Hi, we need a bench for labs that calibrate radiation meters: it carries the detector towards and away from a gamma source. We expect to build six a year. Buyers look at accuracy first, so this is an upper-middle product, not a cheap one. The source's beam runs 1,500 mm above the floor. The bench must centre either a 300 x 300 x 150 mm slab phantom or a probe with a stem of 8 to 50 mm on it, with a reference and a test probe side by side. Allow 35 kg at the detector and 40 kg of other gear that travels with it, lower down.

Distance must vary by 4.8 m, end to end in half a minute, with the detector staying within 1 mm of the beam line. It also needs 450 mm each way across the beam, turning in 15 degree steps, and a hand setting along the beam of 40 mm each way, readable to 0.2 mm. Keep metal away from the detector, because it scatters. Nobody is inside during exposure, so the meter's display must be readable from outside. If the door opens, everything stops and holds, and the position isn't lost.

Floors are up to 15 mm out of level, and the source can sit 8 mm off the drawing. We get 7.5 x 1.9 m of floor and no crane, so no piece over 30 kg. It all gets wiped down. The wall cabinet gives 24 V, 155 W, plus 200 V three-phase for a bigger drive. We're a normal equipment builder: machining, sheet metal, welding, plastics work and printing in house or nearby, with foundries, moulders, finishers, profile dealers and motion catalogues on call.

## Design

**1. What the beam height and the loads demand**

The phantom's centre is 150 mm above whatever it stands on, while a probe can sit higher in a holder. One table must serve both, so it needs a powered lift. I put the table top at 1,152 mm with the lift down. The phantom then needs 198 mm of lift, and probes need about 77 to 105 mm. The stroke is 250 mm.

I estimate the moving structure at 97 kg. With 35 + 40 kg of load, the track carries 172 kg, or 1.7 kN. With the slide at its end and the gear beside it, about 1.4 kN bears on one rail. I size each beam for the full 1.7 kN.

**2. A low track, not a tall bench**

A rail at table height would put legs and beams close under the radiation beam for the whole run. A low track leaves that space empty but for the cart and one stop button's post at the near end.

- Two profile rails, size 20, run 780 mm apart on slotted aluminium beams, 45 x 90 mm on edge, over eight supports 900 mm apart.
- With 1.7 kN on one beam through two carriages 410 mm apart, the sag is about 0.25 mm (second moment about 1.1 x 10^6 mm⁴, simply supported). A 45 x 45 mm profile has 0.14 x 10^6 mm⁴ and would sag 1.9 mm.
- At full cross travel the slide's centre is 125 mm outside the rail. The carriages hold against uplift, so the gauge can stay narrower than the table.

**3. Meeting a bad floor and a displaced source**

Each support is two stainless plates joined by eight M12 studs. The upper plate is clamped between nuts. It can rise 20 mm with full nuts and fall 46 mm before the nuts meet. Slotted side blocks and angles let the beams shift 10 mm each way before they are clamped. The plates are polished so that they wipe clean.

**4. Moving 5.4 m: belt against screw**

A 25 mm ball screw over 5.5 m whirls at about 1.2 x 10^8 x 25 / 5,500² = 100 rpm. With a 25 mm lead that is 42 mm/s, and the brief needs 160 mm/s. A rack would put the motor on the cart and leave open teeth to clean. A toothed belt keeps the motor on the track.

- The AT10 belt is 75 mm wide for stiffness. Its 24-tooth pulleys move it 240 mm a turn.
- The 400 W servo gives 1.27 N m x 20 x 0.94 / 0.0382 m, or about 620 N. Accelerating 172 kg at 0.5 m/s² takes 86 N plus friction, so the drive is generous.
- Rated output torque is 24 N m. The coupling is rated at 26 N m and the reducer at 44 N m. The amplifier limits peaks to 1,100 N, or 42 N m, which the coupling may see only briefly.
- A magnetic scale is read at the cart, so belt stretch doesn't enter the reading. Resolution is 10 µm.

**5. Crossing the beam**

Two size 15 rails and a 16 x 5 ball screw carry the slide 515 mm each way. At 50 mm/s the screw turns 600 rpm. The stepper gives about 1,000 N, far more than the 75 kg slide group needs on a level axis. With the power off only friction would hold the slide, so the motor has the same 2 N m brake as the lift's. On the 5 mm lead it holds about 2,500 N. A folded cover closes the screw's slot.

**6. A lift that folds flat**

A column with 250 mm of stroke needs about 350 mm closed. That would bring metal some 230 mm nearer the detector. A scissor closes to 119 mm from slide to lift top, and the height above is made up with a clear acrylic tube.

The price is a high screw force when closed. The arms start at 10.1 degrees, so the screw pulls 1/tan 10.1° = 5.6 times the load. With 35 kg and about 22 kg of structure that is 3.1 kN. On a 2 mm lead at 0.9 this takes 1.1 N m, and the stepper gives 1.55 N m. The screw can run back, so a 2 N m brake holds against 0.9 N m.

The 7075 arms are 30 x 14.4 mm. A steel brace ties the inner pair into one frame against roll. The stage stands 40 mm before the slide's middle: at full lift the pins span -182 to +12 mm, and a centred load stays within -90 to +10 mm.

**7. Setting distance and angle by hand**

A Tr14 x 3 screw moves a saddle on two 16 mm rods, 50 mm each way. The screw locks itself, and a vernier reads to 0.1 mm. Above it a crossed-roller bearing carries a hub with 24 reamed holes for an index pin. Pin play is 0.06 to 0.2 mm at the holders, so a knob then clamps the hub.

**8. What stands near the detector**

- The riser is acrylic. The instrument table is aluminium, pocketed to a 6 mm skin. It and the holders put metal right at the detector, so they must be plastic, in thicknesses still to be worked out for 35 kg and for probes held within 1 mm.
- Two vee holders stand 434 mm apart with 326 mm clear between them, so the phantom fits.
- A camera on a pole watches the display. The turned table and fine travel sweep 356 mm, and the pole's near side is 390 mm away.

**9. Cables and stopping**

One energy chain lies beside the track, and a smaller one serves the slide. The detector's triaxial cable runs unbroken to the junction box. Three stop buttons and the room's door share the safety relay circuit. It cuts the servo and the 24 V motor rail, and the brakes on travel, cross slide and lift close. The logic rail stays on, so all powered axes keep counting.

**10. Making six a year**

No piece earns its own mould or die.

- Frames: stock anodised profile, sawn, with a few drilled or tapped holes.
- Flat plates, guards and boxes: laser cut, and bent where they have a fold. Holes that need size or thread are drilled.
- Blocks with bearing seats: milled 6061, with seats bored from one side where possible.
- Large aluminium and acrylic plates: routed.
- Shafts and hub: turned C45.
- Rails, screws, motors, belt, chains, bearings, brackets and cover strip: bought.

**Assembly**

1. Anchor the floor plates, fit the studs and level the upper plates.
2. Lay beams and ties, shift the track onto the source's axis, and clamp it.
3. Fit scale, rails and belt skids, then the junction box and the servo's connector.
4. Build the cart frame on its carriages and run it on from the end. Its bolts are tightened through cross holes.
5. Fit end stops, pulleys and belt, and tension the belt with the jack screws.
6. Add table with cross drive, slide, scissors, fine stage, turntable, riser and holders.
7. Fit camera, stop buttons and chains, and the search button on the room's wall. Press cover strip into the open profile slots, then test every stop.

**Service**

- The belt opens at its clamp on the cart.
- Every scissor pin comes out from outside, with the lift raised and propped and the limit sensors' angle taken off.
- The junction box opens by its lid.

**Check against the brief**

- Distance 4.8 m in 30 s: met, 5.4 m at 250 mm/s, about 22 s.
- Across 450 mm: met with the table clear, 515 mm each way.
- Phantom and probes at 1,500 mm: met, 198 of 250 mm used.
- Stems 8 to 50 mm: met by the vee and strap. The 12 mm nose reaches the smallest stem 9.5 mm down, and the largest takes 94 of the studs' 124 mm.
- Two probes side by side: met, 217 mm of cross travel brings either holder onto the beam.
- 15 degree steps: met, 360 / 24 holes.
- Hand setting: met, 50 mm each way, read to 0.1 mm.
- 35 kg at the detector: met by the lift drive, 1.1 of 1.55 N m. Stiffness off centre stays open, as below, and is to be tested.
- 40 kg lower down: missed in part. Track and drive carry it, but the gear stands on the table in the slide's way and shortens the cross travel on that side. The cart needs a shelf for it on the lower frame, removable because it covers the belt's clamp; strength, headroom and cable routes have to be worked out.
- Within 1 mm of the beam line: not shown. One beam's sag alone can shift the detector 0.25 x 1,320 / 780 = 0.42 mm sideways. Levelling, rail straightness and lift have to be added to it before release, and the sum tested after levelling.
- Floor 15 mm, source 8 mm: met, 20 mm and 10 mm.
- Floor space: met, about 6.8 x 1.7 m with the slide's cable chain at its furthest.
- No piece over 30 kg: met. The long beam is heaviest at 23 kg (1,520 mm² x 5.6 m). The bench is estimated at 530 kg.
- 24 V, 155 W: met, about 114 W (3.6 + 0.64 + 0.5 A = 4.74 A). The 400 W servo runs on the 200 V supply. The controller never runs cross and lift at once, because with the lift's 2 A the peak would be 162 W, 7 W too much. The axis at rest stands on its brake with its driver's power stage off.
- Stop, hold and keep position: to be tested on each bench. All three powered axes have brakes. The cross slide's holds 2 N m x 2 pi / 0.005 m, or about 2,500 N, over three times the weight of its 75 kg group.
- Display readable from outside: to be tested with real meters, since the picture has only the RS-485 bus to leave the cart by. The bus's picture rate has to be worked out first; if it's too low, the camera needs its own line in the main chain.
- Scatter: missed while table and holders are metal, then to be tested.
- Wiping down: met on the track's plates. Open profile slots would collect dirt, so cover strip closes them. It is cut to fit between the brackets, nuts and cables, so the model leaves it off. Short gaps stay at these fittings and have to be brushed out, so wiping is missed there: they need filler pieces, and the rails' screw holes need caps.
- Cost: not costed.

Trade-offs still open:

- With the lift closed and 35 kg set 120 mm off centre, the table rolls by an estimated 3 mrad, so heavy loads need centring before alignment. At the phantom's centre, 572 mm above the lift top, that is 1.7 mm, over the 1 mm allowed. The lift must be stiffened, or the buyer asked whether loads can always be centred.
- Scissors and slide are unguarded and rely on the door circuit. Anyone shut in could be crushed, so the relay resets only after a search button in the room is pressed and the door then closed. Opening the door again cancels the search. The button comes with the bench, for the wall farthest from the door, and is wired to the relay in the wall cabinet. Like the cabinet, it is left out of the model. A risk assessment still has to show that this circuit is enough.
- The 5.6 m beams need a straight way into the room. We have to ask the buyer; without one, they need another joint over a support, and the scale's beam, which is as long, one over a tie.

The model that follows doesn't have the shelf, the lift's prop, the plastic parts, the slots' filler pieces and the rails' caps yet. We won't release the bench until it has them.

design.py (build123d, millimetres) builds the pieces and their assembly, and ends with product, the parts list, where each made piece names the folder of its shop programs. Part 1 of 5:

FILE: design.py
"""Floor-rail calibration bench: a belt-driven cart with cross slide, scissor lift, fine stage and turntable."""
import cmath
import math
from collections import namedtuple
from contextlib import contextmanager

from build123d import *


# ---- Supports
SUPPORT_PITCH = 900
SUPPORT_YS = [k * SUPPORT_PITCH for k in range(-1, 7)]
PLATE_L, PLATE_W, PLATE_T, PLATE_R = 1200, 200, 10, 10
LEVEL_Z = 90  # top of the level plates
STUD_L, STUD_TOP = 120, 122
STUDS = [(x, y) for x in (-535, 535) for y in (-67, 67)] + [(x, 0) for x in (-294, -98, 98, 294)]
ANCHORS = [(x, y) for x in (-575, 575) for y in (-72, 72)]
BLOCK_L, BLOCK_W, BLOCK_T, BLOCK_FLOOR, BLOCK_Y = 75, 34, 15, 6.5, 65  # side blocks
PLATE_SLOTS = [(200, 0, 64), (384, 0, 44), (374, -BLOCK_Y, 112), (374, BLOCK_Y, 112)]  # x, y, length
SPARE_HOLES = [(x, y) for x in (-480, 480) for y in (-18, 18)]
ANGLE_T, ANGLE_W, ANGLE_FOOT, ANGLE_H, ANGLE_HOLE = 4, 50, 56, 84, 32
SIDE_SETTING = 10  # each way, in the slots of side blocks and beam angles: it brings the track onto the source's axis

# ---- Slotted profiles: 45 series, slot 10
BAR, BAR_R, BAR_WALL, BAR_CORE = 45, 3, 1.8, 10.2
SLOT, LIP, CHAMBER, GROOVE = 10, 4.5, 20, 13.5
GAUGE = 780
BEAM_H, BEAM_OVER = 2 * BAR, 170
BEAM_Y = SUPPORT_YS[0] - BEAM_OVER
BEAM_L = SUPPORT_YS[-1] + BEAM_OVER - BEAM_Y
BEAM_JOINT_Y = SUPPORT_YS[-2] + 35  # profiles come in 6 m lengths; the joint lies on a support
BEAM_IN, BEAM_OUT, BEAM_TOP = (GAUGE - BAR) / 2, (GAUGE + BAR) / 2, LEVEL_Z + BEAM_H
LOW_SLOT_Z, HIGH_SLOT_Z, TIE_TOP = LEVEL_Z + BAR / 2, BEAM_TOP - BAR / 2, LEVEL_Z + BAR
TIE_L = 2 * BEAM_IN
TIE_YS = [y + 320 for y in SUPPORT_YS[:-1]]
SCALE_BAR, SCALE_CORE, SCALE_GROOVE, SCALE_X, SCALE_Y, SCALE_L = 40, 6.8, 12.5, 190, -740, 5620
TAPE_W, TAPE_T, TAPE_X = 10, 1.7, SCALE_X + 11
BRACKET_LEG, BRACKET_W, BRACKET_T, BRACKET_HOLES = 80, 40, 6, (25, 60)
GUSSET_LEG, GUSSET_W, GUSSET_T, GUSSET_HOLE = 36, 28, 5, 20

# ---- Profile guides. Rail: width, height, waist, hole pitch, hole, counterbore, its depth
RAIL_20, RAIL_15, RAIL_12 = (20, 17.5, 14.6, 60, 6, 9.5, 8.5), (15, 15, 11, 60, 4.5, 7.5, 5.3), (12, 8, 10, 25, 3.5, 6, 4.5)
# Block: height, gap under it, width, length, steel length, holes along, holes across, thread, its depth
BLOCK_20, BLOCK_15, BLOCK_12 = (30, 4.6, 44, 77.5, 50.5, 36, 32, 5, 6), (28, 4.3, 34, 61.4, 39.4, 26, 26, 4, 5), (13, 3, 27, 45.4, 32.4, 20, 20, 3, 3.5)
TRACK_RAIL_L, RAIL_JOINT_Y = 3060, 2195
CROSS_RAIL_L, CROSS_RAIL_V = 1480, 170
LIFT_RAIL_L, LIFT_RAIL_U, LIFT_RAIL_V = 220, 46, 95

# ---- Cart; u and v are x and y from the middle of the slide
CART_W, CART_D, CART_FRONT = 980, 500, 4000
CART_Y, CART_REAR = CART_FRONT + CART_D / 2, CART_FRONT + CART_D
TRAVEL = (-4680, 720)
BAR_V = (CART_D - BAR) / 2
BOGIE_W, BOGIE_L, BOGIE_T, BOGIE_HOLE, BOGIE_SINK = 100, 90, 15, 38, 8
BOGIE_Z = BEAM_TOP + BLOCK_20[0]
FRAME_Z = BOGIE_Z + BOGIE_T
FRAME_MID, FRAME_TOP = FRAME_Z + BAR / 2, FRAME_Z + BAR
FRAME_KEY_HOLE, FRAME_BOLT_L, FRAME_BOLT_NECK, FRAME_TAP = 9.5, 30, 5, 30  # M12 bolts from one bar's slot into the core of the next
SIDE_BAR_L, POST_L, TOP_BAR_L = CART_D - 2 * BAR, 250, 1440
POST_XS = [-(CART_W - BAR) / 2, -115, 115, (CART_W - BAR) / 2]
POST_TOP = FRAME_TOP + POST_L
TABLE_L, TABLE_T, TABLE_Z = 1590, 8, POST_TOP + BAR
TABLE_TOP = TABLE_Z + TABLE_T
TABLE_SCREWS = [(x, v) for x in (-680, -400, -140, 140, 400, 680) for v in (-BAR_V, BAR_V)]
TABLE_POCKET, TABLE_SLOT = (176, 100, 4.5), (1110, 28)
TABLE_POCKETS = [(x, v) for x in range(-665, 666, 190) for v in (-102, 102) if v > 0 or not 0 < x < 500]
TOW_ARM_L, TOW_ARM_Z, TOW_PLATE_T = 325, 312.5, 10

# ---- Travel drive: AT10 belt on pulleys of 24 teeth
BELT_W, BELT_PITCH, BELT_BACK, BELT_LAND, BELT_TOOTH = 75, 10, 1.1, 0.9, 2.5
PULLEY_TEETH, PULLEY_W, PULLEY_FLANGE = 24, 78, 82
PULLEY_R = PULLEY_TEETH * BELT_PITCH / (2 * math.pi)
BELT_TOP = FRAME_Z - 6
PULLEY_Z = BELT_TOP - BELT_BACK - PULLEY_R
IDLER_Y, DRIVE_Y, END_TIE = SUPPORT_YS[0], SUPPORT_YS[-1], 64
CHEEK_X, CHEEK_T, CHEEK_L, CHEEK_FOOT, CHEEK_W, CHEEK_H = 48, 20, 160, 23, 86, 92
SKID_D, SKID_RAMP, SKID_H, SKID_FLOOR, SKID_PILOT = 44, 8, 5.2, 2.4, 1.5  # one on each tie carries the belt's return run
SHAFT_D, SHAFT_END_D, SHAFT_END_X = 25, 16, 91
BEARING_6004, BEARING_7201, BEARING_6000 = (20, 42, 12, 27), (12, 32, 10, 20.2), (10, 26, 8, 15.1)  # bore, outside, width, inner ring
CHEEK_SEAT = BEARING_6004[1]  # H7: only the turning inner ring is pressed, so the bearing keeps its play
PULLEY_KEY, COUPLING_KEY, COUPLING_KEY_X = (8, 7, 40, 4), (5, 5, 20, 3), 79  # DIN 6885: width, height, length, depth in the shaft
COUPLING_D, COUPLING_L, COUPLING_X, DRIVE_SET_SCREWS = 40, 50, 70, (12, 38)
MOUNT_X, MOUNT_T, MOUNT_H, MOUNT_RELIEF, REDUCER_SET_SCREW = 112, 16, 80, 11, 72
REDUCER_L, REDUCER_PILOT, REDUCER_PCD = 90, 40, 52
SERVO_SIDE, SERVO_L, SERVO_PILOT, SERVO_PCD, SERVO_SHAFT = 60, 135, 50, 70, 14  # 60 mm servo flange
SERVO_PLUGS = (-60, -92, -122)  # power, brake, encoder
GUARD_T, GUARD_SCREW_Y, GUARD_SKIRT, HOOD_L, HOOD_OUT, HOOD_SKIRT = 1.5, 22, 70, 110, 52, 86
NIP_HALF, NIP_EAR, NIP_SCREW_Z = 29, -12, 10  # the nip guards end 6 short of the belt's teeth
JACK_L = 35
TENSION_T, TENSION_SCREW_X = 10, 25
STOP_T, STOP_L, STOP_H, STOP_Z, STOP_HOLE = 30, 80, 135, TIE_TOP + 5, 28
BUFFER_D, BUFFER_L = 30, 20
HANGER_T, HANGER_W, HANGER_TOP, HANGER_SCREW_X = 4, 184, 335, 75  # belt hanger
TOW_BLOCK, TOW_BOLT_X, TOW_BOLT_Z, TOW_SCREW_X = (150, 34, 60), 29, 316, 58
CLAMP_L, CLAMP_W, CLAMP_T, CLAMP_Y = 160, 110, 15, 115  # AT10 clamp plate for a belt of 75
CLAMP_HOLES = [(x, y) for x in (-47, 47) for y in (-55, 55)]
FLAG_X, FLAG_W, FLAG_L, FLAG_Z = -84, 16, 50, 178
SENSOR_L, SENSOR_GAP, SENSOR_HOLE, SENSOR_REACH, SENSOR_PLATE_T = 50, 1, 8.4, 80, 5  # M8 x 1 inductive sensors
TRAVEL_SENSORS = {"far limit": TIE_YS[-1], "home": TIE_YS[-2], "near limit": TIE_YS[0]}  # the limits trip 20 before the buffers
HEAD_L, HEAD_H, HEAD_Z, HEAD_BRACKET_T = 37, 25, TIE_TOP + SCALE_BAR + TAPE_T + 1, 3  # read head
HEAD_HOLES, HEAD_SCREW_X, HEAD_SETTING = [(-9, 15), (9, 15)], 26, 4
LEAD_CLAMP_H, LEAD_CLAMP_T, LEAD_CLAMP_SCREW = 18, 2.5, -13  # relieves the read head's lead

# ---- Energy chains: width, height, pitch, side plate
MAIN_CHAIN, MAIN_LINKS, CROSS_CHAIN, CROSS_LINKS = (120, 45, 60, 9), 111, (50, 28, 36, 5), 50
MAIN_LYING, CROSS_LYING = 53, 23  # links that the bend never reaches
MAIN_CABLES = {"power": (7, -15), "bus": (7, 15), "detector": (5, -30)}  # diameter, place across the chain
CROSS_CABLES = {"lift motor": (6, -15.5), "lift encoder": (5, -8), "lift brake": (3, -2), "upper limit": (3, 3.5), "lower limit": (3, 9), "detector": (5, 15.5)}
CHAIN_X, CHAIN_FIXED_Y, CHAIN_SAG, CHAIN_SPAN, CHAIN_HEAD, CHAIN_EAR, CHAIN_WEB = 725, 5020, 72, 2550, 75, 72, 6
HEAD_EXIT_Y = CART_FRONT - 19  # where the cables rise out of the main chain's head
FOOT_PLATE_W, FOOT_PLATE_L, FOOT_PLATE_Y, FOOT_SCREWS, FOOT_ANCHORS = 140, 500, 27, [(-43, 55), (43, 55)], [(40, 275), (0, 485)]
TRAY_XS, TRAY_W, TRAY_T, TRAY_Z, TRAY_SCREW_Z = (-500, 655), 74, 4, 343, 295
CROSS_CHAIN_Y, CROSS_BEND_R, CROSS_HEAD, CROSS_HEAD_SCREWS = CART_FRONT - 40, 55, 50, [(38, -12), (38, 12)]
CROSS_FIXED_X, CROSS_MOVING_U, TONGUE_T, TONGUE_SCREWS = 565, -38, 4, [(-35, -195), (35, -195)]
TONGUE_WINDOW, TONGUE_LIP, TONGUE_LIP_H = (13, 52), (20, 57), 31  # from u to u

# ---- Cross slide
SLIDE_X, CROSS_HALF = 38, 515
SLIDE_W, SLIDE_D, SLIDE_T, SLIDE_BLOCK_U = 466, 410, 10, 190
SLIDE_Z = TABLE_TOP + BLOCK_15[0]
SLIDE_TOP = SLIDE_Z + SLIDE_T
KEEPER_U, KEEPER_D, KEEPER_L, KEEPER_SINK, KEEPER_H, KEEPER_WAYS = -89, 24, 12, 4, 7, (7.5, 3)  # holds the limit sensors' leads on the slide's edge
BUMPER = (25, 36, 38)
COVER_W, COVER_H, COVER_T, COVER_TOP, COVER_POST_X, COVER_SCREW_V = 100, 11, 1.2, SLIDE_Z - 3, 725, 20
GLIDE_D, GLIDE_V, GLIDE_GAP, GLIDE_FLOOR = 20, 26, 0.3, 5.5
HOME_BOX, HOME_X, HOME_V, HOME_SCREW = (76, 30, 36), -250, 228, 30
# Ball screws of 16 mm, their housing and NEMA 23 motors
SCREW_D, SCREW_H, CROSS_THREAD, CROSS_LEAD, LIFT_THREAD, LIFT_LEAD = 16, 30, 1110, 5, 232, 2
NUT_D, CROSS_NUT_L, LIFT_NUT_L, NUT_FLANGE, NUT_FLANGE_T, NUT_FLAT, NUT_PCD = 28, 50, 40, 48, 10, 40, 38  # DIN 69051
HOUSING_L, HOUSING_W, HOUSING_GAP, HOUSING_FLOOR, HOUSING_BORE = 68, 60, (24, 58), 12, 26
HOUSING_SCREWS, HOUSING_DOWELS = [(a, s) for a in (-22, 22) for s in (31, 51)], [(-22, 41), (22, 41)]
BEARING_NIP = 0.5  # the outer rings stand proud of their housing, so the cap clamps the narrowest pair too
JOURNAL_L, DRIVE_END_L = 30, 15
CAP_W, CAP_T, CAP_SINK, CAP_PITCH = 50, 10, 5, 36
SCREW_SET_SCREWS = [(5, 4.5), (22, 3.5)]  # along the coupling, height of the shaft's flat
NEMA_SIDE, NEMA_PITCH, NEMA_PILOT, NEMA_L, BRAKE_L, ENCODER_D, ENCODER_L = 56.4, 47.14, 38.1, 76, 32, 46, 20
MOTOR_PLUG = (35, 60)  # sockets: beside the axis, behind the flange
NUT_BLOCK_T, NUT_BLOCK_W, NUT_NECK_W, NECK_SCREW_U = 40, 54, 24, 11
BRIDGE_Z, BRIDGE_WEB, BRIDGE_GAP, BRIDGE_L, BRIDGE_SCREW_V = TABLE_TOP + 2, 10, 106, 134, 60
TAIL_T, TAIL_H, TAIL_SCREW_V = 16, 48, 22
CROSS_LIMITS = [(s * (CROSS_HALF + 10), -40) for s in (-1, 1)]

# ---- Scissor lift
LIFT_STROKE = 250
ARM_L, ARM_W, PIN_D, PIN_L, LONG_PIN_L, PIN_HEAD_D, PIN_HEAD_H, PIN_THREAD, PIN_PLAY = 370, 30, 10, 30, 50, 16, 7, 13, 0.2
BUSH_10, BUSH_16, BUSH_FLANGE_T = (10, 12, 12, 18), (16, 18, 17, 24), 1  # bore, outside, length, flange
ARM_T = PIN_SINK = (PIN_L - BUSH_FLANGE_T - PIN_PLAY) / 2  # each shoulder is sunk in a fitting bore, which takes its bending
PIN_OUT = PIN_L - PIN_SINK
BRACE_W, BRACE_L, BRACE_T = 160, 220, 15  # bright steel flat: it makes one frame of both inner arms, stiff in torsion
BRACE_SCREWS, BRACE_CLAMP = (-95, -35, 35, 95), (-24, 12)
PIVOT_U, PIVOT_V, PIN_H = 98, -182, 23
PIVOT_FOOT, PIVOT_HEAD, PIVOT_T, PIVOT_H, PIVOT_SCREWS, PIVOT_DOWELS = 47, 27, 32, 91, (16, 31), (6, 41)
OUTER_U = PIVOT_U - BUSH_FLANGE_T - ARM_T / 2
INNER_U = OUTER_U - BUSH_FLANGE_T - ARM_T
UPPER_YOKE_U, LOWER_YOKE_U = INNER_U + ARM_T / 2, INNER_U - ARM_T / 2 - BUSH_FLANGE_T
YOKE_T, YOKE_H, YOKE_BOSS_W, YOKE_BOSS_H = 30, 22, 56, 46
LUG_T, LUG_L, LUG_H, LUG_SCREW = 30, 28, 35, 9
CEILING_Z = SLIDE_TOP + PIVOT_H + BUFFER_L
LOW_PIN_Z, HIGH_PIN_Z = SLIDE_TOP + PIN_H, CEILING_Z - PIN_H
ARM_ANGLE = math.degrees(math.asin((HIGH_PIN_Z - LOW_PIN_Z) / ARM_L))
ARM_SWING = math.degrees(math.asin((HIGH_PIN_Z - LOW_PIN_Z + LIFT_STROKE) / ARM_L)) - ARM_ANGLE
YOKE_V = PIVOT_V + ARM_L * math.cos(math.radians(ARM_ANGLE))
YOKE_STROKE = YOKE_V - PIVOT_V - ARM_L * math.cos(math.radians(ARM_ANGLE + ARM_SWING))
STOP_RING = (30, 42, 6)  # bore, outside, thickness
LIFT_SHOULDER_V = YOKE_V - YOKE_STROKE - YOKE_T / 2 - STOP_RING[2] - CAP_T  # at full lift the lower yoke meets the ring on the bearing cap
LIFT_TOP_W, LIFT_TOP_D, LIFT_TOP_T, LIFT_RIM, LIFT_RIM_H = 285, 430, 8, 7, 12
LIFT_TOP_Z = CEILING_Z + LIFT_TOP_T
FRONT_W, FRONT_H, FRONT_T, FRONT_SCREW_U, FRONT_SCREW_HS = 220, 84, 3, 104, (38, 56)
LIMIT_ANGLE_U, LIMIT_ANGLE_T, LIMIT_SETTING, LIMIT_SCREWS = -102, 3, 10, [(-152, 60), (-152, 125)]
LIFT_LIMIT_U, LIFT_LIMIT_VS = -LOWER_YOKE_U - PIN_OUT - PIN_HEAD_H - SENSOR_GAP, (6, 188)  # the sensors see the lower yoke's pin
DETECTOR_LEAD_U, GROMMET_U, DETECTOR_SOCKET = 48, 52, (120, -145)

# ---- Fine stage and turntable
STAGE_V = -40  # at full lift the load stays between the scissors' pins over the whole fine travel
FINE_HALF, FINE_Z, FINE_D, FINE_LEAD, FINE_SHIM = 50, 805, 14, 3, (10, 16, 1)
SADDLE_W, SADDLE_L, SADDLE_H, SADDLE_BORE = 124, 120, 40, 17
END_W, END_T, END_H, END_SCREW_U = 206, 15, 92, 80
END_V = SADDLE_L / 2 + BUSH_FLANGE_T + FINE_HALF
FINE_SHOULDER = END_V - BUSH_FLANGE_T - FINE_SHIM[2] - 0.05
ROD_D, ROD_U, ROD_SEAT = 16, 45, 5
ROD_L = 2 * (END_V + ROD_SEAT)
FINE_NUT_D, FINE_NUT_L, FINE_NUT_SINK, FINE_NUT_SEAT = 25, 24, 2, 3
RULE_T, RULE_W, RULE_H, RULE_HALF, TICK_W, TICK_DEPTH = 2, 20, 25, 60, 0.2, 0.3  # millimetre rule on the end plates' left edges
VERNIER_W, VERNIER_GAP, VERNIER_PITCH, VERNIER_SCREWS = 30, 0.5, 0.9, [(-57, -8), (-57, 8)]  # it reads to 0.1
STAR_STUD_L = 16
KNOB_D, KNOB_L, KNOB_HUB_D, KNOB_HUB_L, KNOB_BORE_L = 50, 26, 24, 12, 20
CUP_Z, CUP_D, CUP_BORE, CUP_H, CUP_FLOOR, CUP_SEAT, CUP_HOLE = FINE_Z + SADDLE_H / 2, 165, 139, 44, 9, 7, 90
RING_BORE, RING_D, RING_H, RING_SPLIT, RING_PCD_IN, RING_PCD_OUT, RING_SINK = 55, 120, 15, 85, 65, 105, 5.4  # crossed rollers
HUB_Z = CUP_Z + CUP_SEAT + RING_H
HUB_D, HUB_H, HUB_WEB, HUB_RECESS, HUB_BOSS, HUB_PCD, SKIRT_BORE, SKIRT_H = 137, 27, 10, 104, 80, 120, 123, 11
HUB_R = HUB_D / 2 - 0.04  # the disc's pilot
INDEX_HOLES, INDEX_D, INDEX_Z, INDEX_FLAT = 24, 8, HUB_Z - 4, 1.5
HUB_CLAMP_Z = HUB_Z + 6  # a star knob presses on the hub above its index holes
DISC_D, DISC_T, DISC_PILOT, DISC_RECESS, DISC_WEB = 280, 20, 3, 184, 10
DISC_Z = HUB_Z + HUB_H - DISC_PILOT

# ---- Index plunger, as sold
INDEX_PLUNGER_D = 16  # body's thread
INDEX_PLUNGER_PITCH = 1.5  # thread pitch, fine
INDEX_PLUNGER_PIN = 8  # pin diameter, hardened, -0.02 to -0.05
INDEX_PLUNGER_TRAVEL = 8  # the pin stands out by, and draws back by
INDEX_PLUNGER_THREAD = 26  # thread length under the hexagon
INDEX_PLUNGER_AF = 19  # hexagon across flats
INDEX_PLUNGER_HEX = 8  # hexagon height
INDEX_PLUNGER_KNOB = 31  # knob diameter
INDEX_PLUNGER_KNOBH = 29  # knob height

# ---- Grommet for the detector cable, as sold
RUBBER_GROMMET_HOLE = 12  # hole in the panel
RUBBER_GROMMET_T = 3  # panel thickness
RUBBER_GROMMET_BORE = 8  # bore, for the cable
RUBBER_GROMMET_OD = 16  # flange diameter
RUBBER_GROMMET_F = 2  # flange thickness, each side
RUBBER_GROMMET_H = 7  # height over all
RUBBER_GROMMET_SKIN = 0  # skin that closes the bore at the outer face, 0 if open

# ---- Riser, instrument table, holders, camera pole
FLANGE_D, FLANGE_T, FLANGE_PCD, TUBE_SEAT = 264, 12, 240, 5
TUBE_D, TUBE_WALL, TUBE_L, TUBE_SEAT_D, TUBE_PLAY = 210, 5, 224, 208, 0.1  # cast tube strays by 1.5, so its ends are turned to their seats
RISER_DOWEL_PCD, RISER_DOWEL_ANGLE, RISER_DOWEL_HOLE, RISER_DOWEL_IN = 202, 45, 5.1, 3  # dowels of disc and table reach through the acrylic into notches of the tube
TUBE_Z = DISC_Z + DISC_T + FLANGE_T - TUBE_SEAT
RISER_PLATE, RISER_HOLE = (476, 240, 20), 190
RISER_PLATE_Z = TUBE_Z + TUBE_L - TUBE_SEAT
DECK, DECK_SKIN, DECK_Z = (540, 300, 15), 6, RISER_PLATE_Z + RISER_PLATE[2]
DECK_SCREWS = [(u, v) for u in (-140, 140) for v in (-75, 75)]
DECK_POCKETS = [(u, v, w, d) for u, w in ((-205, 110), (0, 260), (205, 110)) for v, d in ((-113, 56), (0, 130), (113, 56))]
DECK_GRID = [(u, v) for u in range(-100, 101, 50) for v in range(-100, 101, 50)]
HOLDER_U, HOLDER_D, HOLDER_H, HOLDER_SEAT, STEM_D, STEM_L = 217, 38, 53, 28, 16, 207
VEE, VEE_MOUTH, VEE_SEAT, VEE_STUD_U, VEE_STUD_L, VEE_STUD_IN = (108, 26, 36), 40, 12, 35, 140, 16
VEE_Z = DECK_Z + DECK[2] + HOLDER_H - HOLDER_SEAT + STEM_L - VEE_SEAT
STRAP, STRAP_NOSE, STRAP_TIP = (90, 15, 28), 12, 10  # the nose reaches into the vee
POLE_X, POLE_D, POLE_L, POLE_FOOT, POLE_SCREW_X, POLE_KNOB_H = 572, 20, 750, (50, 38, 52), 18, 42
POLE_V = STAGE_V - 400  # pole and camera stand outside the 356 that the turned table sweeps with the fine travel
OUTRIGGER_X, OUTRIGGER_W, OUTRIGGER_T, OUTRIGGER_SCREW_X = 35, 50, 20, 14  # its arm passes to the right of the cross chain's head
ARM_WAY, ARM_LINKS = [(0, 20), (-8, 108), (-37, 155), (-103, 192), (-170, 243), (-244, 255), (-297, 263)], 18  # jointed arm: x, z from the pole's top

# ---- Stop buttons: one at each end of the table, one on a post at the track's near end
STATION_W, STATION_H, STATION_BASE, STATION_WALL, STATION_FIX = 68, 53, 27, 2.5, (40, 54)
STATION_PLATE_T, STATION_OFFSET = 5, (12, -55)  # from the core of the profile that the plate is bolted to
STOP_POST_L, STOP_POST_Y = 370, BEAM_Y + BAR / 2

# ---- Boxes and boards
BOX_W, BOX_H, BOX_T, BOX_SEAM, BOX_FLANGE, BOX_SCREW, ENTRY_H = 140, 52, 2, 0.5, 30, (22, 50), 27
SLIDE_BOX_L, SLIDE_BOX_X, SLIDE_BOX_V = 330, 205, -125
JUNCTION_L, JUNCTION_Y, JUNCTION_Z = 240, 4900, 105
JUNCTION_SCREWS = [(x, z - JUNCTION_Z) for x in (-80, 80) for z in (LOW_SLOT_Z, HIGH_SLOT_Z)]
CLINCH_HOLE, STANDOFF_HOLE = 5.4, 4.2  # self-clinching nuts M4, standoffs M3
ENTRY_WAYS, ENTRY_SCREW, ENTRY_T = list(range(-45, 46, 10)), 56, 12
SOCKET_HOLE, SOCKET_YS, SOCKET_PINS = 20.2, (-45, -15, 15, 45), {"Detector": 2, "Supply": 4, "Control": 12, "Encoder": 7}
SOCKET_BACK = BOX_T + 8.5 - JUNCTION_L / 2
CONNECTOR_Y, CONNECTOR_FOOT, CONNECTOR_BODY, CONNECTOR_FIX, CONNECTOR_GLAND_H = 5260, (82, 57, 5), (60, 44, 54), (70, BAR), 20  # the servo's 200 V connector
GLAND_D, GLAND_L = 24, 22
EARTH_Y, EARTH_D, BOND_HALF, TOOTHED_WASHER = 5145, 3.5, 60, (8.4, 15, 0.8)
TERMINAL_HOLE, TERMINAL_RING, TERMINAL_T, TERMINAL_L, BARREL_D, BARREL_L = 8.4, 14, 1, 17, 6, 6  # ring terminals
BOARD_L, BOARD_W, BOARD_T, BOARD_H, SLIDE_BOARD_X, PLUG_X = 90, 124, 1.6, 16, -65, 39
BOARD_HOLES = [(x, y) for x in (-22, 22) for y in (-55, 55)]
DRIVER, DRIVER_X, DRIVER_Y, DRIVER_SCREWS = (96, 60, 21), 80, 36, [(-44, -22), (44, 22)]
# Connectors along the boards' ends: side, place
SLIDE_PLUGS = {"lift driver": (1, -55.5), "lift brake": (1, -37), "upper limit": (1, -26), "lower limit": (1, -14), "power": (1, -1), "bus": (1, 18), "right limit": (1, 35.5), "cross driver": (1, 55.5),
               "camera": (-1, -44), "scale": (-1, -26), "right stop": (-1, -9), "left stop": (-1, 7), "home": (-1, 24), "cross brake": (-1, 36), "left limit": (-1, 48)}
SIGNAL_PLUGS = {"lift": (2, 42), "cross": (14, 42)}  # the drivers' logic supply, step and direction: x, y
CART_PLUGS = {"supply": (-1, -15), "control": (-1, 15), "power": (1, -40), "bus": (1, -18), "brake": (1, 0), "stop": (1, 11.5), "far limit": (1, 24), "home": (1, 35.5), "near limit": (1, 47)}

# ---- Metric fasteners
PITCH = {3: 0.5, 4: 0.7, 5: 0.8, 6: 1, 8: 1.25, 10: 1.5, 12: 1.75}
CLEAR = {3: 3.4, 4: 4.5, 5: 5.5, 6: 6.6, 8: 9, 10: 11, 12: 13.5}
CAP_HEAD = {3: (5.5, 2.5), 4: (7, 3), 5: (8.5, 4), 6: (10, 5), 8: (13, 6), 12: (18, 10)}  # ISO 4762: head, key
BUTTON_HEAD = {4: (7.6, 2.2, 2.5), 6: (10.5, 3.3, 4), 8: (14, 4.4, 5)}  # ISO 7380: head, height, key
LEAD_IN, WASHER_T = 0.5, 1.6

X, Y, Z = Vector(1, 0, 0), Vector(0, 1, 0), Vector(0, 0, 1)
ON, UNDER = (Align.CENTER, Align.CENTER, Align.MIN), (Align.CENTER, Align.CENTER, Align.MAX)
BOTH, SIDES = (-1, 1), ((-1, "left"), (1, "right"))


# ======== Features
def at(point, way=Z, along=None):
    """A place whose z points along way and whose x points along the other direction."""
    return Location(Plane(origin=point, z_dir=way, x_dir=along if along is not None else Y if abs(Vector(way).X) > 0.9 else X))


def level(points, z):
    return [(x, y, z) for x, y in points]


def circle_of(pcd, angles=(45, 135, 225, 315)):
    return [(pcd / 2 * math.cos(math.radians(a)), pcd / 2 * math.sin(math.radians(a))) for a in angles]


def square_of(a, b):
    return [(i * a / 2, j * b / 2) for i in BOTH for j in BOTH]


def brick(xs, ys, zs, mode=Mode.ADD):
    with Locations((sum(xs) / 2, sum(ys) / 2, sum(zs) / 2)):
        Box(abs(xs[1] - xs[0]), abs(ys[1] - ys[0]), abs(zs[1] - zs[0]), mode=mode)


def boss(d, height, points=((0, 0, 0),), way=Z):
    with Locations(*[at(p, way) for p in points]):
        Cylinder(d / 2, height, align=ON)


def holes(d, depth, points, way=Z):
    """Round holes in a face that looks along way."""
    with Locations(*[at(p, way) for p in points]):
        Cylinder(d / 2, depth, align=UNDER, mode=Mode.SUBTRACT)


def blind_taps(d, depth, points, way=Z):
    """Tapped holes, drilled three pitches deeper than the thread."""
    holes(d, depth, points, way)
    holes(round(d - PITCH[d], 1), depth + 3 * PITCH[d], points, way)


def seats(d, depth, points, way=Z):
    """Fitting bores with a lead-in."""
    holes(d, depth, points, way)
    with Locations(*[at(p, way) for p in points]):
        Cone(d / 2, d / 2 + LEAD_IN, LEAD_IN, align=UNDER, mode=Mode.SUBTRACT)


def shape_of(corners, plane=Plane.XY):
    """A face through corners (x, y) or (x, y, radius)."""
    turn = sum(a[0] * b[1] - b[0] * a[1] for a, b in zip(corners, corners[1:] + corners[:1]))
    with BuildSketch(plane, mode=Mode.PRIVATE) as sketch:
        Polygon(*[c[:2] for c in corners[::1 if turn > 0 else -1]], align=None)
        for x, y, r in (c for c in corners if len(c) == 3):
            fillet(sketch.vertices().sort_by_distance((x, y, 0))[0], r)
    return sketch.sketch


def mirrored(half):
    return half + [(-c[0], *c[1:]) for c in half[::-1] if c[0]]


def slab(length, width, thick, r, centre=(0, 0, 0), mode=Mode.ADD):
    with BuildSketch(Plane(origin=centre), mode=Mode.PRIVATE) as sketch:
        RectangleRounded(length, width, r)
    extrude(sketch.sketch, amount=thick, mode=mode)


def slots(length, width, depth, points, way=Z, along=X):
    with BuildSketch(*[at(p, way, along) for p in points], mode=Mode.PRIVATE) as sketch:
        SlotOverall(length, width)
    extrude(sketch.sketch, amount=-depth, mode=Mode.SUBTRACT)


def hexagon(across, z0, z1, mode=Mode.ADD):
    with BuildSketch(Plane.XY.offset(z0), mode=Mode.PRIVATE) as sketch:
        RegularPolygon(across / 2, 6, major_radius=False)
    extrude(sketch.sketch, amount=z1 - z0, mode=mode)


def turned(profile):
    """A round body about z from its half section (radius, z)."""
    revolve(shape_of(profile, Plane.XZ).faces(), axis=Axis.Z)


def bent_angle(a, b, t, r):
    """Section of a sheet with one bend: its outer corner at the origin, legs a along x and b along y."""
    i, j = math.copysign(t, a), math.copysign(t, b)
    return [(0, 0, r + t), (a, 0), (a, j), (i, j, r), (i, b), (0, b)]


def profile_section(size=BAR, cells=1, core=BAR_CORE, groove=GROOVE):
    """Slotted extrusion: square cells in a row along y."""
    h, c = size / 2, CHAMBER / 2
    floor, knee, void = h - groove, c + 1.5, h - BAR_WALL - c - BAR_WALL
    tee = shape_of(mirrored([(floor - 1.5, floor), (c, knee), (c, h - LIP), (SLOT / 2, h - LIP), (SLOT / 2, h)]))
    ys = [(k - (cells - 1) / 2) * size for k in range(cells)]
    with BuildSketch(mode=Mode.PRIVATE) as section:
        RectangleRounded(size, cells * size, BAR_R)
        with Locations(*[Location((0, y), a) for y in ys for a in (90, -90)], Location((0, ys[-1]), 0), Location((0, ys[0]), 180)):
            add(tee, mode=Mode.SUBTRACT)
        with Locations(*[(0, y) for y in ys]):
            Circle(core / 2, mode=Mode.SUBTRACT)
        with GridLocations(size - 2 * BAR_WALL - void, cells * size - 2 * BAR_WALL - void, 2, 2):
            RectangleRounded(void, void, 1.5, mode=Mode.SUBTRACT)
        if cells == 2:
            RectangleRounded(size - 2 * BAR_R, size - CHAMBER - 2 * BAR_R, 2, mode=Mode.SUBTRACT)
    return section.sketch


# ======== Made pieces: track
def make_floor_plate():
    with BuildPart() as plate:
        slab(PLATE_L, PLATE_W, PLATE_T, PLATE_R)
        holes(12, PLATE_T, level(STUDS, PLATE_T))  # M12
        holes(CLEAR[10], PLATE_T, level(ANCHORS, PLATE_T))
    return plate.part


def make_level_plate():
    with BuildPart() as plate:
        slab(PLATE_L, PLATE_W, PLATE_T, PLATE_R)
        holes(CLEAR[12], PLATE_T, level(STUDS, PLATE_T))
        holes(CLEAR[10], PLATE_T, level(SPARE_HOLES, PLATE_T))
        for x, y, length in PLATE_SLOTS:
            slots(length, 10, PLATE_T, [(s * x, y, PLATE_T) for s in BOTH])
        holes(8, PLATE_T, level(square_of(2 * BEAM_OUT + BLOCK_L, 2 * BLOCK_Y) + [(s * (BEAM_OUT + ANGLE_HOLE), 0) for s in BOTH], PLATE_T))  # M8
    return plate.part


def make_side_block():
    with BuildPart() as block:
        slab(BLOCK_L, BLOCK_W, BLOCK_T, 2)
        for width, depth in ((CLEAR[8], BLOCK_T), (CAP_HEAD[8][0] + 2, BLOCK_T - BLOCK_FLOOR)):
            slots(2 * SIDE_SETTING + width, width, depth, [(0, 0, BLOCK_T)])
    return block.part


def make_beam_angle():
    with BuildPart() as angle:
        extrude(shape_of(bent_angle(ANGLE_FOOT, ANGLE_H, ANGLE_T, 5), Plane.XZ), amount=ANGLE_W / 2, both=True)
        slots(2 * SIDE_SETTING + CLEAR[8], CLEAR[8], ANGLE_T, [(ANGLE_HOLE, 0, ANGLE_T)])
        holes(CLEAR[8], ANGLE_T, [(ANGLE_T, 0, HIGH_SLOT_Z - LEVEL_Z)], X)
    return angle.part


def make_beam():
    with BuildPart() as beam:
        extrude(profile_section(cells=2), amount=BEAM_JOINT_Y - BEAM_Y)
    return beam.part


def make_short_beam():
    with BuildPart() as beam:
        extrude(profile_section(cells=2), amount=BEAM_Y + BEAM_L - BEAM_JOINT_Y)
    return beam.part


def make_tie():
    with BuildPart() as tie:
        extrude(profile_section(), amount=TIE_L)
    return tie.part


def make_scale_beam():
    with BuildPart() as beam:
        extrude(profile_section(SCALE_BAR, core=SCALE_CORE, groove=SCALE_GROOVE), amount=SCALE_L)
    return beam.part


def make_end_stop():
    with BuildPart() as stop:
        extrude(shape_of([(0, 0, 2), (STOP_L, 0, 2), (STOP_L, 45, 10), (35, STOP_H, 5), (0, STOP_H, 2)], Plane.YZ), amount=STOP_T / 2, both=True)
        holes(CLEAR[8], STOP_T, [(STOP_T / 2, STOP_L / 2 + s * STOP_HOLE, HIGH_SLOT_Z - STOP_Z) for s in BOTH], X)
        blind_taps(8, 22, [(0, 0, FRAME_MID - STOP_Z)], -Y)
    return stop.part


def pedestal(thick, height):
    """A foot across two ties with an upright in its middle."""
    half = [(CHEEK_L / 2, 0), (CHEEK_L / 2, CHEEK_FOOT, 2), (CHEEK_W / 2, CHEEK_FOOT, 6.5), (CHEEK_W / 2, height, 4)]
    extrude(shape_of(mirrored(half), Plane.YZ), amount=thick)


def make_bearing_cheek():
    with BuildPart() as cheek:
        pedestal(CHEEK_T, CHEEK_H)
        axis = [(0, 0, PULLEY_Z - TIE_TOP)]
        seats(CHEEK_SEAT, BEARING_6004[2], axis, -X)
        holes(36, CHEEK_T, axis, -X)
        slots(20, CLEAR[8], CHEEK_FOOT, [(CHEEK_T / 2, s * END_TIE, CHEEK_FOOT) for s in BOTH], along=Y)
        blind_taps(4, 10, [(CHEEK_T / 2, s * GUARD_SCREW_Y, CHEEK_H) for s in BOTH])
        for s in BOTH:
            blind_taps(4, 10, [(CHEEK_T / 2, s * CHEEK_W / 2, PULLEY_Z - TIE_TOP + NIP_SCREW_Z)], s * Y)
    return cheek.part


def make_motor_mount():
    with BuildPart() as mount:
        pedestal(MOUNT_T, MOUNT_H)
        blind_taps(4, 10, [(MOUNT_T / 2, s * GUARD_SCREW_Y / 2, MOUNT_H) for s in BOTH])
        seats(REDUCER_PILOT, MOUNT_T, [(MOUNT_T, 0, PULLEY_Z - TIE_TOP)], X)
        holes(COUPLING_D + 2, MOUNT_RELIEF, [(0, 0, PULLEY_Z - TIE_TOP)], -X)
        holes(CLEAR[5], MOUNT_T, [(MOUNT_T, y, PULLEY_Z - TIE_TOP + z) for y, z in circle_of(REDUCER_PCD)], X)
        holes(CLEAR[8], CHEEK_FOOT, [(MOUNT_T / 2, s * END_TIE, CHEEK_FOOT) for s in BOTH])
    return mount.part


def pulley_shaft_profile(driven):
    seat, journal, shoulder = SHAFT_D / 2 - 0.01, BEARING_6004[0] / 2 + 0.005, CHEEK_X - 0.05  # seat h6, journals k6
    end = CHEEK_X + BEARING_6004[2]
    half = [(seat, shoulder - LEAD_IN), (seat - LEAD_IN, shoulder), (journal, shoulder), (journal, end - LEAD_IN), (journal - LEAD_IN, end)]
    stub = SHAFT_END_D / 2 - 0.01
    tip = [(stub, end), (stub, SHAFT_END_X - LEAD_IN), (stub - LEAD_IN, SHAFT_END_X), (0, SHAFT_END_X)] if driven else [(0, end)]
    return [(0, -end)] + [(r, -z) for r, z in half[::-1]] + half + tip


def make_idler_shaft():
    with BuildPart() as shaft:
        turned(pulley_shaft_profile(False))
        slots(PULLEY_KEY[2], PULLEY_KEY[0], PULLEY_KEY[3], [(0, SHAFT_D / 2, 0)], Y, Z)
    return shaft.part


def make_drive_shaft():
    with BuildPart() as shaft:
        turned(pulley_shaft_profile(True))
        slots(PULLEY_KEY[2], PULLEY_KEY[0], PULLEY_KEY[3], [(0, SHAFT_D / 2, 0)], Y, Z)
        slots(COUPLING_KEY[2], COUPLING_KEY[0], COUPLING_KEY[3], [(0, SHAFT_END_D / 2, COUPLING_KEY_X)], Y, Z)
    return shaft.part


def make_pulley_guard():
    with BuildPart() as guard:
        section = [(y + HOOD_OUT, z + GUARD_T, *r) for y, z, *r in bent_angle(-HOOD_L, -HOOD_SKIRT, GUARD_T, GUARD_T)]
        extrude(shape_of(section, Plane.YZ), amount=CHEEK_X + CHEEK_T, both=True)
        for s in BOTH:
            brick((s * (CHEEK_X - 1), s * 2 * CHEEK_X), (0, 2 * HOOD_OUT), (-CHEEK_H, CHEEK_FOOT + 3 - CHEEK_H), Mode.SUBTRACT)
        holes(CLEAR[4], GUARD_T, level(square_of(2 * CHEEK_X + CHEEK_T, 2 * GUARD_SCREW_Y), GUARD_T))
    return guard.part


def make_nip_guard():
    """Closes the way to a pulley between the belt's two runs. Origin: level with the pulley's axis."""
    tongue, ear = CHEEK_X - 1, CHEEK_X + CHEEK_T
    with BuildPart() as guard:
        extrude(shape_of(mirrored([(tongue, -NIP_HALF, 2), (tongue, NIP_EAR, 1), (ear, NIP_EAR, 3), (ear, NIP_HALF, 3)])), amount=GUARD_T)
        holes(CLEAR[4], GUARD_T, [(s * (CHEEK_X + CHEEK_T / 2), NIP_SCREW_Z, GUARD_T) for s in BOTH])
    return guard.part


def make_coupling_guard():
    """Origin: the inner top edge of the motor mount."""
    w, t, low = CHEEK_W / 2, GUARD_T, -GUARD_SKIRT
    with BuildPart() as guard:
        extrude(shape_of(mirrored([(w, t, 2 * t), (w, low), (w - t, low), (w - t, 0, t)]), Plane.YZ.offset(-1)), amount=CHEEK_X + CHEEK_T + 2 - MOUNT_X)
        slab(MOUNT_T + 10, 2 * GUARD_SCREW_Y, t, 4, (MOUNT_T / 2 - 5, 0, 0))
        holes(CLEAR[4], t, [(MOUNT_T / 2, s * GUARD_SCREW_Y / 2, t) for s in BOTH])
    return guard.part


def make_tension_plate():
    jack_x, jack_y = CHEEK_X + CHEEK_T / 2, (BAR + CHEEK_FOOT) / 2
    with BuildPart() as plate:
        extrude(shape_of(mirrored([(jack_x + 15, -20, 4), (jack_x + 15, jack_y + 15, 4), (jack_x - 15, jack_y + 15, 4), (jack_x - 15, 20, 5)])), amount=TENSION_T)
        holes(8, TENSION_T, [(s * jack_x, jack_y, TENSION_T) for s in BOTH])  # M8 jack screws
        holes(CLEAR[8], TENSION_T, [(s * TENSION_SCREW_X, 0, TENSION_T) for s in BOTH])
    return plate.part


def make_belt_skid():
    r, pilot = SKID_D / 2, SLOT / 2 - 0.1
    with BuildPart() as skid:
        turned([(0, -SKID_PILOT), (pilot - LEAD_IN, -SKID_PILOT), (pilot, LEAD_IN - SKID_PILOT), (pilot, 0), (r - LEAD_IN, 0), (r, LEAD_IN), (r, SKID_FLOOR), (r - SKID_RAMP, SKID_H), (0, SKID_H)])
        holes(CLEAR[4], SKID_H + SKID_PILOT, [(0, 0, SKID_H)])
        holes(8, SKID_H - SKID_FLOOR, [(0, 0, SKID_H)])
    return skid.part


def make_stop_post():
    with BuildPart() as post:
        extrude(profile_section(), amount=STOP_POST_L)
        holes(12, FRAME_TAP, [(0, 0, STOP_POST_L)])
    return post.part


def make_station_plate():
    """Carries a stop button beside the end of a profile. Origin: the profile's core."""
    (x, y), t = STATION_OFFSET, STATION_PLATE_T
    length = (BAR + STATION_W) / 2 - y
    with BuildPart() as plate:
        slab(STATION_W, length, t, 4, (x, (BAR - length) / 2, -t / 2))
        holes(CLEAR[12], t, [(0, 0, t / 2)])
        holes(4, t, [(x + a, y + b, t / 2) for a, b in square_of(*STATION_FIX)])  # M4
    return plate.part


def make_sensor_plate():
    with BuildPart() as plate:
        slab(30, SENSOR_REACH + 42, SENSOR_PLATE_T, 4, (0, 3 - SENSOR_REACH / 2, 0))
        slots(30, CLEAR[8], SENSOR_PLATE_T, [(0, 0, SENSOR_PLATE_T)], along=Y)
        holes(SENSOR_HOLE, SENSOR_PLATE_T, [(0, -SENSOR_REACH, SENSOR_PLATE_T)])
    return plate.part


def make_chain_foot_plate():
    with BuildPart() as plate:
        slab(FOOT_PLATE_W, FOOT_PLATE_L, PLATE_T, PLATE_R, (0, FOOT_PLATE_Y + FOOT_PLATE_L / 2, 0))
        holes(CLEAR[10], PLATE_T, level(FOOT_ANCHORS, PLATE_T))
        holes(6, PLATE_T, level(FOOT_SCREWS, PLATE_T))  # M6
    return plate.part


# ======== Made pieces: cart
def make_bogie_plate():
    with BuildPart() as plate:
        slab(BOGIE_W, BOGIE_L, BOGIE_T, 4)
        block = level(square_of(BLOCK_20[6], BLOCK_20[5]), BOGIE_T)
        holes(CLEAR[5], BOGIE_T, block)
        holes(10, BOGIE_SINK, block)
        holes(CLEAR[8], BOGIE_T, [(s * BOGIE_HOLE, (BAR - BOGIE_L) / 2, BOGIE_T) for s in BOTH])
    return plate.part


def make_cart_bar():
    """A key reaches the frame's bolts through the cross holes."""
    with BuildPart() as bar:
        extrude(profile_section(), amount=CART_W)
        holes(FRAME_KEY_HOLE, BAR, [(0, -BAR / 2, CART_W / 2 + x) for x in POST_XS], -Y)
        holes(FRAME_KEY_HOLE, BAR, [(-BAR / 2, 0, (CART_W + s * GAUGE) / 2) for s in BOTH], -X)
    return bar.part


def make_side_bar():
    with BuildPart() as bar:
        extrude(profile_section(), amount=SIDE_BAR_L)
        holes(12, FRAME_TAP, [(0, 0, 0)], -Z)
        holes(12, FRAME_TAP, [(0, 0, SIDE_BAR_L)])
    return bar.part


def make_post():
    with BuildPart() as post:
        extrude(profile_section(), amount=POST_L)
        holes(12, FRAME_TAP, [(0, 0, 0)], -Z)
    return post.part


def make_tow_arm():
    with BuildPart() as arm:
        extrude(profile_section(), amount=TOW_ARM_L)
    return arm.part


def tow_plate_holes():
    return [(-BAR / 2, -22), (-BAR / 2, 14), (20, 0), (70, 0)]


def make_tow_plate():
    with BuildPart() as plate:
        extrude(shape_of([(-42, -36, 4), (0, -36, 4), (86, -15, 4), (86, 15, 4), (0, 28, 4), (-42, 28, 4)]), amount=TOW_PLATE_T)
        holes(CLEAR[8], TOW_PLATE_T, level(tow_plate_holes(), TOW_PLATE_T))
    return plate.part


def make_top_bar():
    with BuildPart() as bar:
        extrude(profile_section(), amount=TOP_BAR_L)
        holes(12, FRAME_TAP, [(0, 0, 0)], -Z)
        holes(12, FRAME_TAP, [(0, 0, TOP_BAR_L)])
    return bar.part


def make_tow_block():
    w, d, h = TOW_BLOCK
    with BuildPart() as block:
        extrude(shape_of(mirrored([(w / 2, 0, 2), (w / 2, h, 2)]), Plane.XZ), amount=-d)
        holes(CLEAR[8], h, [(s * TOW_SCREW_X, BAR / 2, h) for s in BOTH])
        holes(12, d, [(s * TOW_BOLT_X, 0, TOW_BOLT_Z - FRAME_TOP) for s in BOTH], -Y)  # M12
    return block.part


def make_belt_hanger():
    """Origin: the cart's front face, on the back of the belt."""
    w, neck, top, low = HANGER_W / 2, CLAMP_W / 2, HANGER_TOP - BELT_TOP, 14
    with BuildPart() as hanger:
        section = [(y - HANGER_T, z, *r) for y, z, *r in bent_angle(CLAMP_Y + CLAMP_L / 2 + HANGER_T, low, HANGER_T, 5)]
        extrude(shape_of(section, Plane.YZ), amount=neck, both=True)
        face = [(w, low, 3), (w, top - 50, 20), (w - 35, top, 20), (35 - w, top, 20), (-w, top - 50, 20), (-w, low, 3)]
        extrude(shape_of(face, Plane.XZ), amount=HANGER_T)
        holes(CLEAR[12], HANGER_T, [(s * TOW_BOLT_X, 0, TOW_BOLT_Z - BELT_TOP) for s in BOTH], Y)
        holes(CLEAR[8], HANGER_T, [(s * HANGER_SCREW_X, 0, FRAME_MID - BELT_TOP) for s in BOTH], Y)
        holes(CLEAR[8], HANGER_T, [(x, CLAMP_Y + y, HANGER_T) for x, y in CLAMP_HOLES])
    return hanger.part


def make_limit_flag():
    """Hangs under the hanger's left screw. Its foot keeps a limit sensor tripped until the buffers have stopped the cart."""
    x, low, knee = FLAG_X + HANGER_SCREW_X, FLAG_Z - FRAME_MID, 14
    with BuildPart() as flag:
        face = [(x - FLAG_W / 2, low + knee), (x + FLAG_W / 2, low + knee), (x + FLAG_W / 2, -24, 4), (14, -12, 4), (14, 14, 4), (x - FLAG_W / 2, 14, 4)]
        extrude(shape_of(face), amount=HANGER_T)
        foot = [(y + low, z + HANGER_T, *r) for y, z, *r in bent_angle(knee, -FLAG_L, HANGER_T, 5)]
        extrude(shape_of(foot, Plane.YZ.offset(x)), amount=FLAG_W / 2, both=True)
        holes(CLEAR[8], HANGER_T, [(0, 0, HANGER_T)])
    return flag.part


def make_head_bracket():
    with BuildPart() as bracket:
        extrude(shape_of(bent_angle(HEAD_SCREW_X + 14, HEAD_Z + 5 - FRAME_Z, HEAD_BRACKET_T, 4), Plane.XZ), amount=HEAD_L / 2, both=True)
        holes(CLEAR[6], HEAD_BRACKET_T, [(HEAD_SCREW_X, 0, 0)])
        slots(CLEAR[3] + HEAD_SETTING, CLEAR[3], HEAD_BRACKET_T, [(0, y, HEAD_Z + z - FRAME_Z) for y, z in HEAD_HOLES], -X, Z)
    return bracket.part


def make_chain_tray():
    """Origin: the posts' front face, under the tray's floor."""
    with BuildPart() as tray:
        floor = [(y - TRAY_W, z, *r) for y, z, *r in bent_angle(TRAY_W - 12, 20, TRAY_T, TRAY_T)]
        extrude(shape_of(floor, Plane.YZ.offset(TRAY_XS[0])), amount=TRAY_XS[1] - TRAY_XS[0])
        tab = [(y, z + TRAY_T, *r) for y, z, *r in bent_angle(-14, FRAME_TOP - TRAY_Z + 2, TRAY_T, TRAY_T)]
        for x in POST_XS:
            extrude(shape_of(tab, Plane.YZ.offset(x)), amount=19, both=True)
        holes(CLEAR[6], TRAY_T, [(x, 0, TRAY_SCREW_Z - TRAY_Z) for x in POST_XS], Y)
        holes(CLEAR[4], TRAY_T, [(CROSS_FIXED_X + x, CROSS_CHAIN_Y - CART_FRONT + y, TRAY_T) for x, y in CROSS_HEAD_SCREWS])
    return tray.part


def rail_holes(length, rail, every=2):
    """Places of a rail's holes from its middle; screws go into every second one."""
    count = int((length - rail[5]) // rail[3]) + 1
    return [(k - (count - 1) / 2) * rail[3] for k in range(0, count, every)]


def box_screws(length):
    return square_of(length + 2 * BOX_SCREW[0], 2 * BOX_SCREW[1])


def outrigger_screws():
    return [(OUTRIGGER_X + s * OUTRIGGER_SCREW_X, -BAR_V - POLE_V) for s in BOTH]

def make_table():
    end = CROSS_THREAD / 2
    with BuildPart() as table:
        slab(TABLE_L, CART_D, TABLE_T, 5)
        slots(*TABLE_SLOT, TABLE_T, [(0, 0, TABLE_T)])
        for x, v in TABLE_POCKETS:
            slab(*TABLE_POCKET, 12, (x, v, 0), Mode.SUBTRACT)
        holes(CLEAR[6], TABLE_T, level(TABLE_SCREWS + [(POLE_X + x, POLE_V + y) for x, y in outrigger_screws()], TABLE_T))
        m4 = [(x, s * CROSS_RAIL_V) for x in rail_holes(CROSS_RAIL_L, RAIL_15) for s in BOTH] + square_of(2 * COVER_POST_X, 2 * COVER_SCREW_V)
        m4 += [(SLIDE_BOX_X + x, SLIDE_BOX_V + y) for x, y in box_screws(SLIDE_BOX_L)] + [(HOME_X + s * HOME_SCREW, HOME_V) for s in BOTH]
        holes(4, TABLE_T, level(m4, TABLE_T))
        m6 = [(end + s, a) for a, s in HOUSING_SCREWS] + [(-end - TAIL_T / 2, s * TAIL_SCREW_V) for s in BOTH]
        m6 += [(s * (CROSS_HALF + (SLIDE_W + BUMPER[0]) / 2), s * CROSS_RAIL_V + v) for s in BOTH for v in (-BUMPER[1] / 4, BUMPER[1] / 4)]
        holes(6, TABLE_T, level(m6, TABLE_T))
        holes(8, TABLE_T, level(CROSS_LIMITS, TABLE_T))  # M8 x 1
        seats(5, TABLE_T, [(end + s, a, 0) for a, s in HOUSING_DOWELS], -Z)
    return table.part


def make_screw_housing():
    """Carries a ball screw's fixed bearings and its motor. The screw's shoulder is at the origin, the motor towards -z, the foot at -y."""
    with BuildPart() as housing:
        brick((-HOUSING_W / 2, HOUSING_W / 2), (-SCREW_H, SCREW_H), (-BEARING_NIP, -HOUSING_L))
        brick((-HOUSING_W, HOUSING_W), (HOUSING_FLOOR - SCREW_H, SCREW_H), (-HOUSING_GAP[0], -HOUSING_GAP[1]), Mode.SUBTRACT)
        seats(BEARING_7201[1], 2 * BEARING_7201[2] - BEARING_NIP, [(0, 0, -BEARING_NIP)])
        holes(HOUSING_BORE, HOUSING_GAP[0], [(0, 0, 0)])
        blind_taps(4, 10, level(square_of(CAP_PITCH, CAP_PITCH), -BEARING_NIP))
        wall = HOUSING_L - HOUSING_GAP[1]
        seats(NEMA_PILOT + 0.1, 3, [(0, 0, -HOUSING_L)], -Z)  # NEMA 23
        holes(30, wall, [(0, 0, -HOUSING_L)], -Z)
        motor = level(square_of(NEMA_PITCH, NEMA_PITCH), -HOUSING_L)
        holes(4, wall, [p for p in motor if p[1] > 0], -Z)
        blind_taps(4, 9, [p for p in motor if p[1] < 0], -Z)
        holes(CLEAR[6], HOUSING_FLOOR, [(a, -SCREW_H, -s) for a, s in HOUSING_SCREWS], -Y)
        seats(5, HOUSING_FLOOR, [(a, -SCREW_H, -s) for a, s in HOUSING_DOWELS], -Y)
    return housing.part


def make_bearing_cap():
    with BuildPart() as cap:
        slab(CAP_W, CAP_W, CAP_T, 5)
        holes(HOUSING_BORE, CAP_T, [(0, 0, CAP_T)])
        holes(CLEAR[4], CAP_T, level(square_of(CAP_PITCH, CAP_PITCH), CAP_T))
        holes(8, CAP_SINK, level(square_of(CAP_PITCH, CAP_PITCH), CAP_T))
    return cap.part


def make_tail_block():
    with BuildPart() as block:
        extrude(shape_of(mirrored([(HOUSING_W / 2, -SCREW_H), (HOUSING_W / 2, TAIL_H - SCREW_H, 2)])), amount=TAIL_T)
        seats(BEARING_6000[1], BEARING_6000[2] + 0.5, [(0, 0, 0)], -Z)  # the bearing floats
        holes(22, TAIL_T, [(0, 0, 0)], -Z)
        holes(CLEAR[6], TAIL_H, [(s * TAIL_SCREW_V, -SCREW_H, TAIL_T / 2) for s in BOTH], -Y)
    return block.part


def ball_nut_seat(length, y=0):
    seats(NUT_D, length, [(0, y, 0)], -Z)
    blind_taps(5, 12, [(a, y + b, 0) for a, b in circle_of(NUT_PCD)], -Z)


def make_nut_block():
    top = BRIDGE_Z - TABLE_Z + SCREW_H
    with BuildPart() as block:
        extrude(shape_of(mirrored([(NUT_BLOCK_W / 2, -22, 6), (NUT_BLOCK_W / 2, 21, 4), (NUT_NECK_W / 2, 21, 9), (NUT_NECK_W / 2, top)])), amount=NUT_BLOCK_T)
        ball_nut_seat(NUT_BLOCK_T)
        blind_taps(6, 15, [(0, top, NUT_BLOCK_T / 2 + s * NECK_SCREW_U) for s in BOTH], Y)
    return block.part


def make_bridge():
    """Joins the nut block to the slide, round the slot's cover."""
    h = SLIDE_Z - BRIDGE_Z
    with BuildPart() as bridge:
        slab(NUT_BLOCK_T, BRIDGE_L, h, 2)
        brick((-NUT_BLOCK_T, NUT_BLOCK_T), (-BRIDGE_GAP / 2, BRIDGE_GAP / 2), (BRIDGE_WEB, h), Mode.SUBTRACT)
        neck = [(s * NECK_SCREW_U, 0, BRIDGE_WEB) for s in BOTH]
        holes(CLEAR[6], BRIDGE_WEB, neck)
        holes(11, 3, neck)
        holes(4, BRIDGE_WEB, [(0, s * GLIDE_V, BRIDGE_WEB) for s in BOTH])  # M4
        blind_taps(5, 12, level(square_of(2 * NECK_SCREW_U, 2 * BRIDGE_SCREW_V), h))
    return bridge.part


def make_cover_glide():
    """Carries the slot's cover, which sags under its own weight, over the bridge."""
    r, h = GLIDE_D / 2, COVER_TOP - COVER_T - GLIDE_GAP - BRIDGE_Z - BRIDGE_WEB
    with BuildPart() as glide:
        turned([(0, 0), (r - LEAD_IN, 0), (r, LEAD_IN), (r, h - 2), (r - 2, h), (0, h)])
        holes(CLEAR[4], h, [(0, 0, h)])
        holes(8, h - GLIDE_FLOOR, [(0, 0, h)])
    return glide.part


def make_slot_cover():
    w, t = COVER_W / 2, COVER_T
    with BuildPart() as cover:
        extrude(shape_of(mirrored([(w, 0, 2 * t), (w, -COVER_H), (w - t, -COVER_H), (w - t, -t, t)]), Plane.YZ), amount=CROSS_RAIL_L / 2, both=True)
        holes(CLEAR[4], t, level(square_of(2 * COVER_POST_X, 2 * COVER_SCREW_V), 0))
    return cover.part


def make_cover_post():
    h = COVER_TOP - COVER_T - TABLE_TOP
    with BuildPart() as post:
        slab(20, 3 * COVER_SCREW_V, h, 2)
        holes(CLEAR[4], h, [(0, s * COVER_SCREW_V, h) for s in BOTH])
    return post.part


def make_slide_bumper():
    w, d, h = BUMPER
    with BuildPart() as bumper:
        slab(w, d, h, 3)
        screws = [(0, s * d / 4, h) for s in BOTH]
        holes(CLEAR[6], h, screws)
        holes(11, 10, screws)
    return bumper.part


# ======== Made pieces: slide and lift
def slide_block_screws():
    return [(u + a, v + b) for u, v in square_of(2 * SLIDE_BLOCK_U, 2 * CROSS_RAIL_V) for a, b in square_of(*BLOCK_15[5:7])]


def lift_rail_screws():
    return [(s * LIFT_RAIL_U, LIFT_RAIL_V + v) for s in BOTH for v in rail_holes(LIFT_RAIL_L, RAIL_12)]


def yoke_screws():
    return [(s * LIFT_RAIL_U + u, v) for s in BOTH for u, v in square_of(BLOCK_12[6], BLOCK_12[5])]
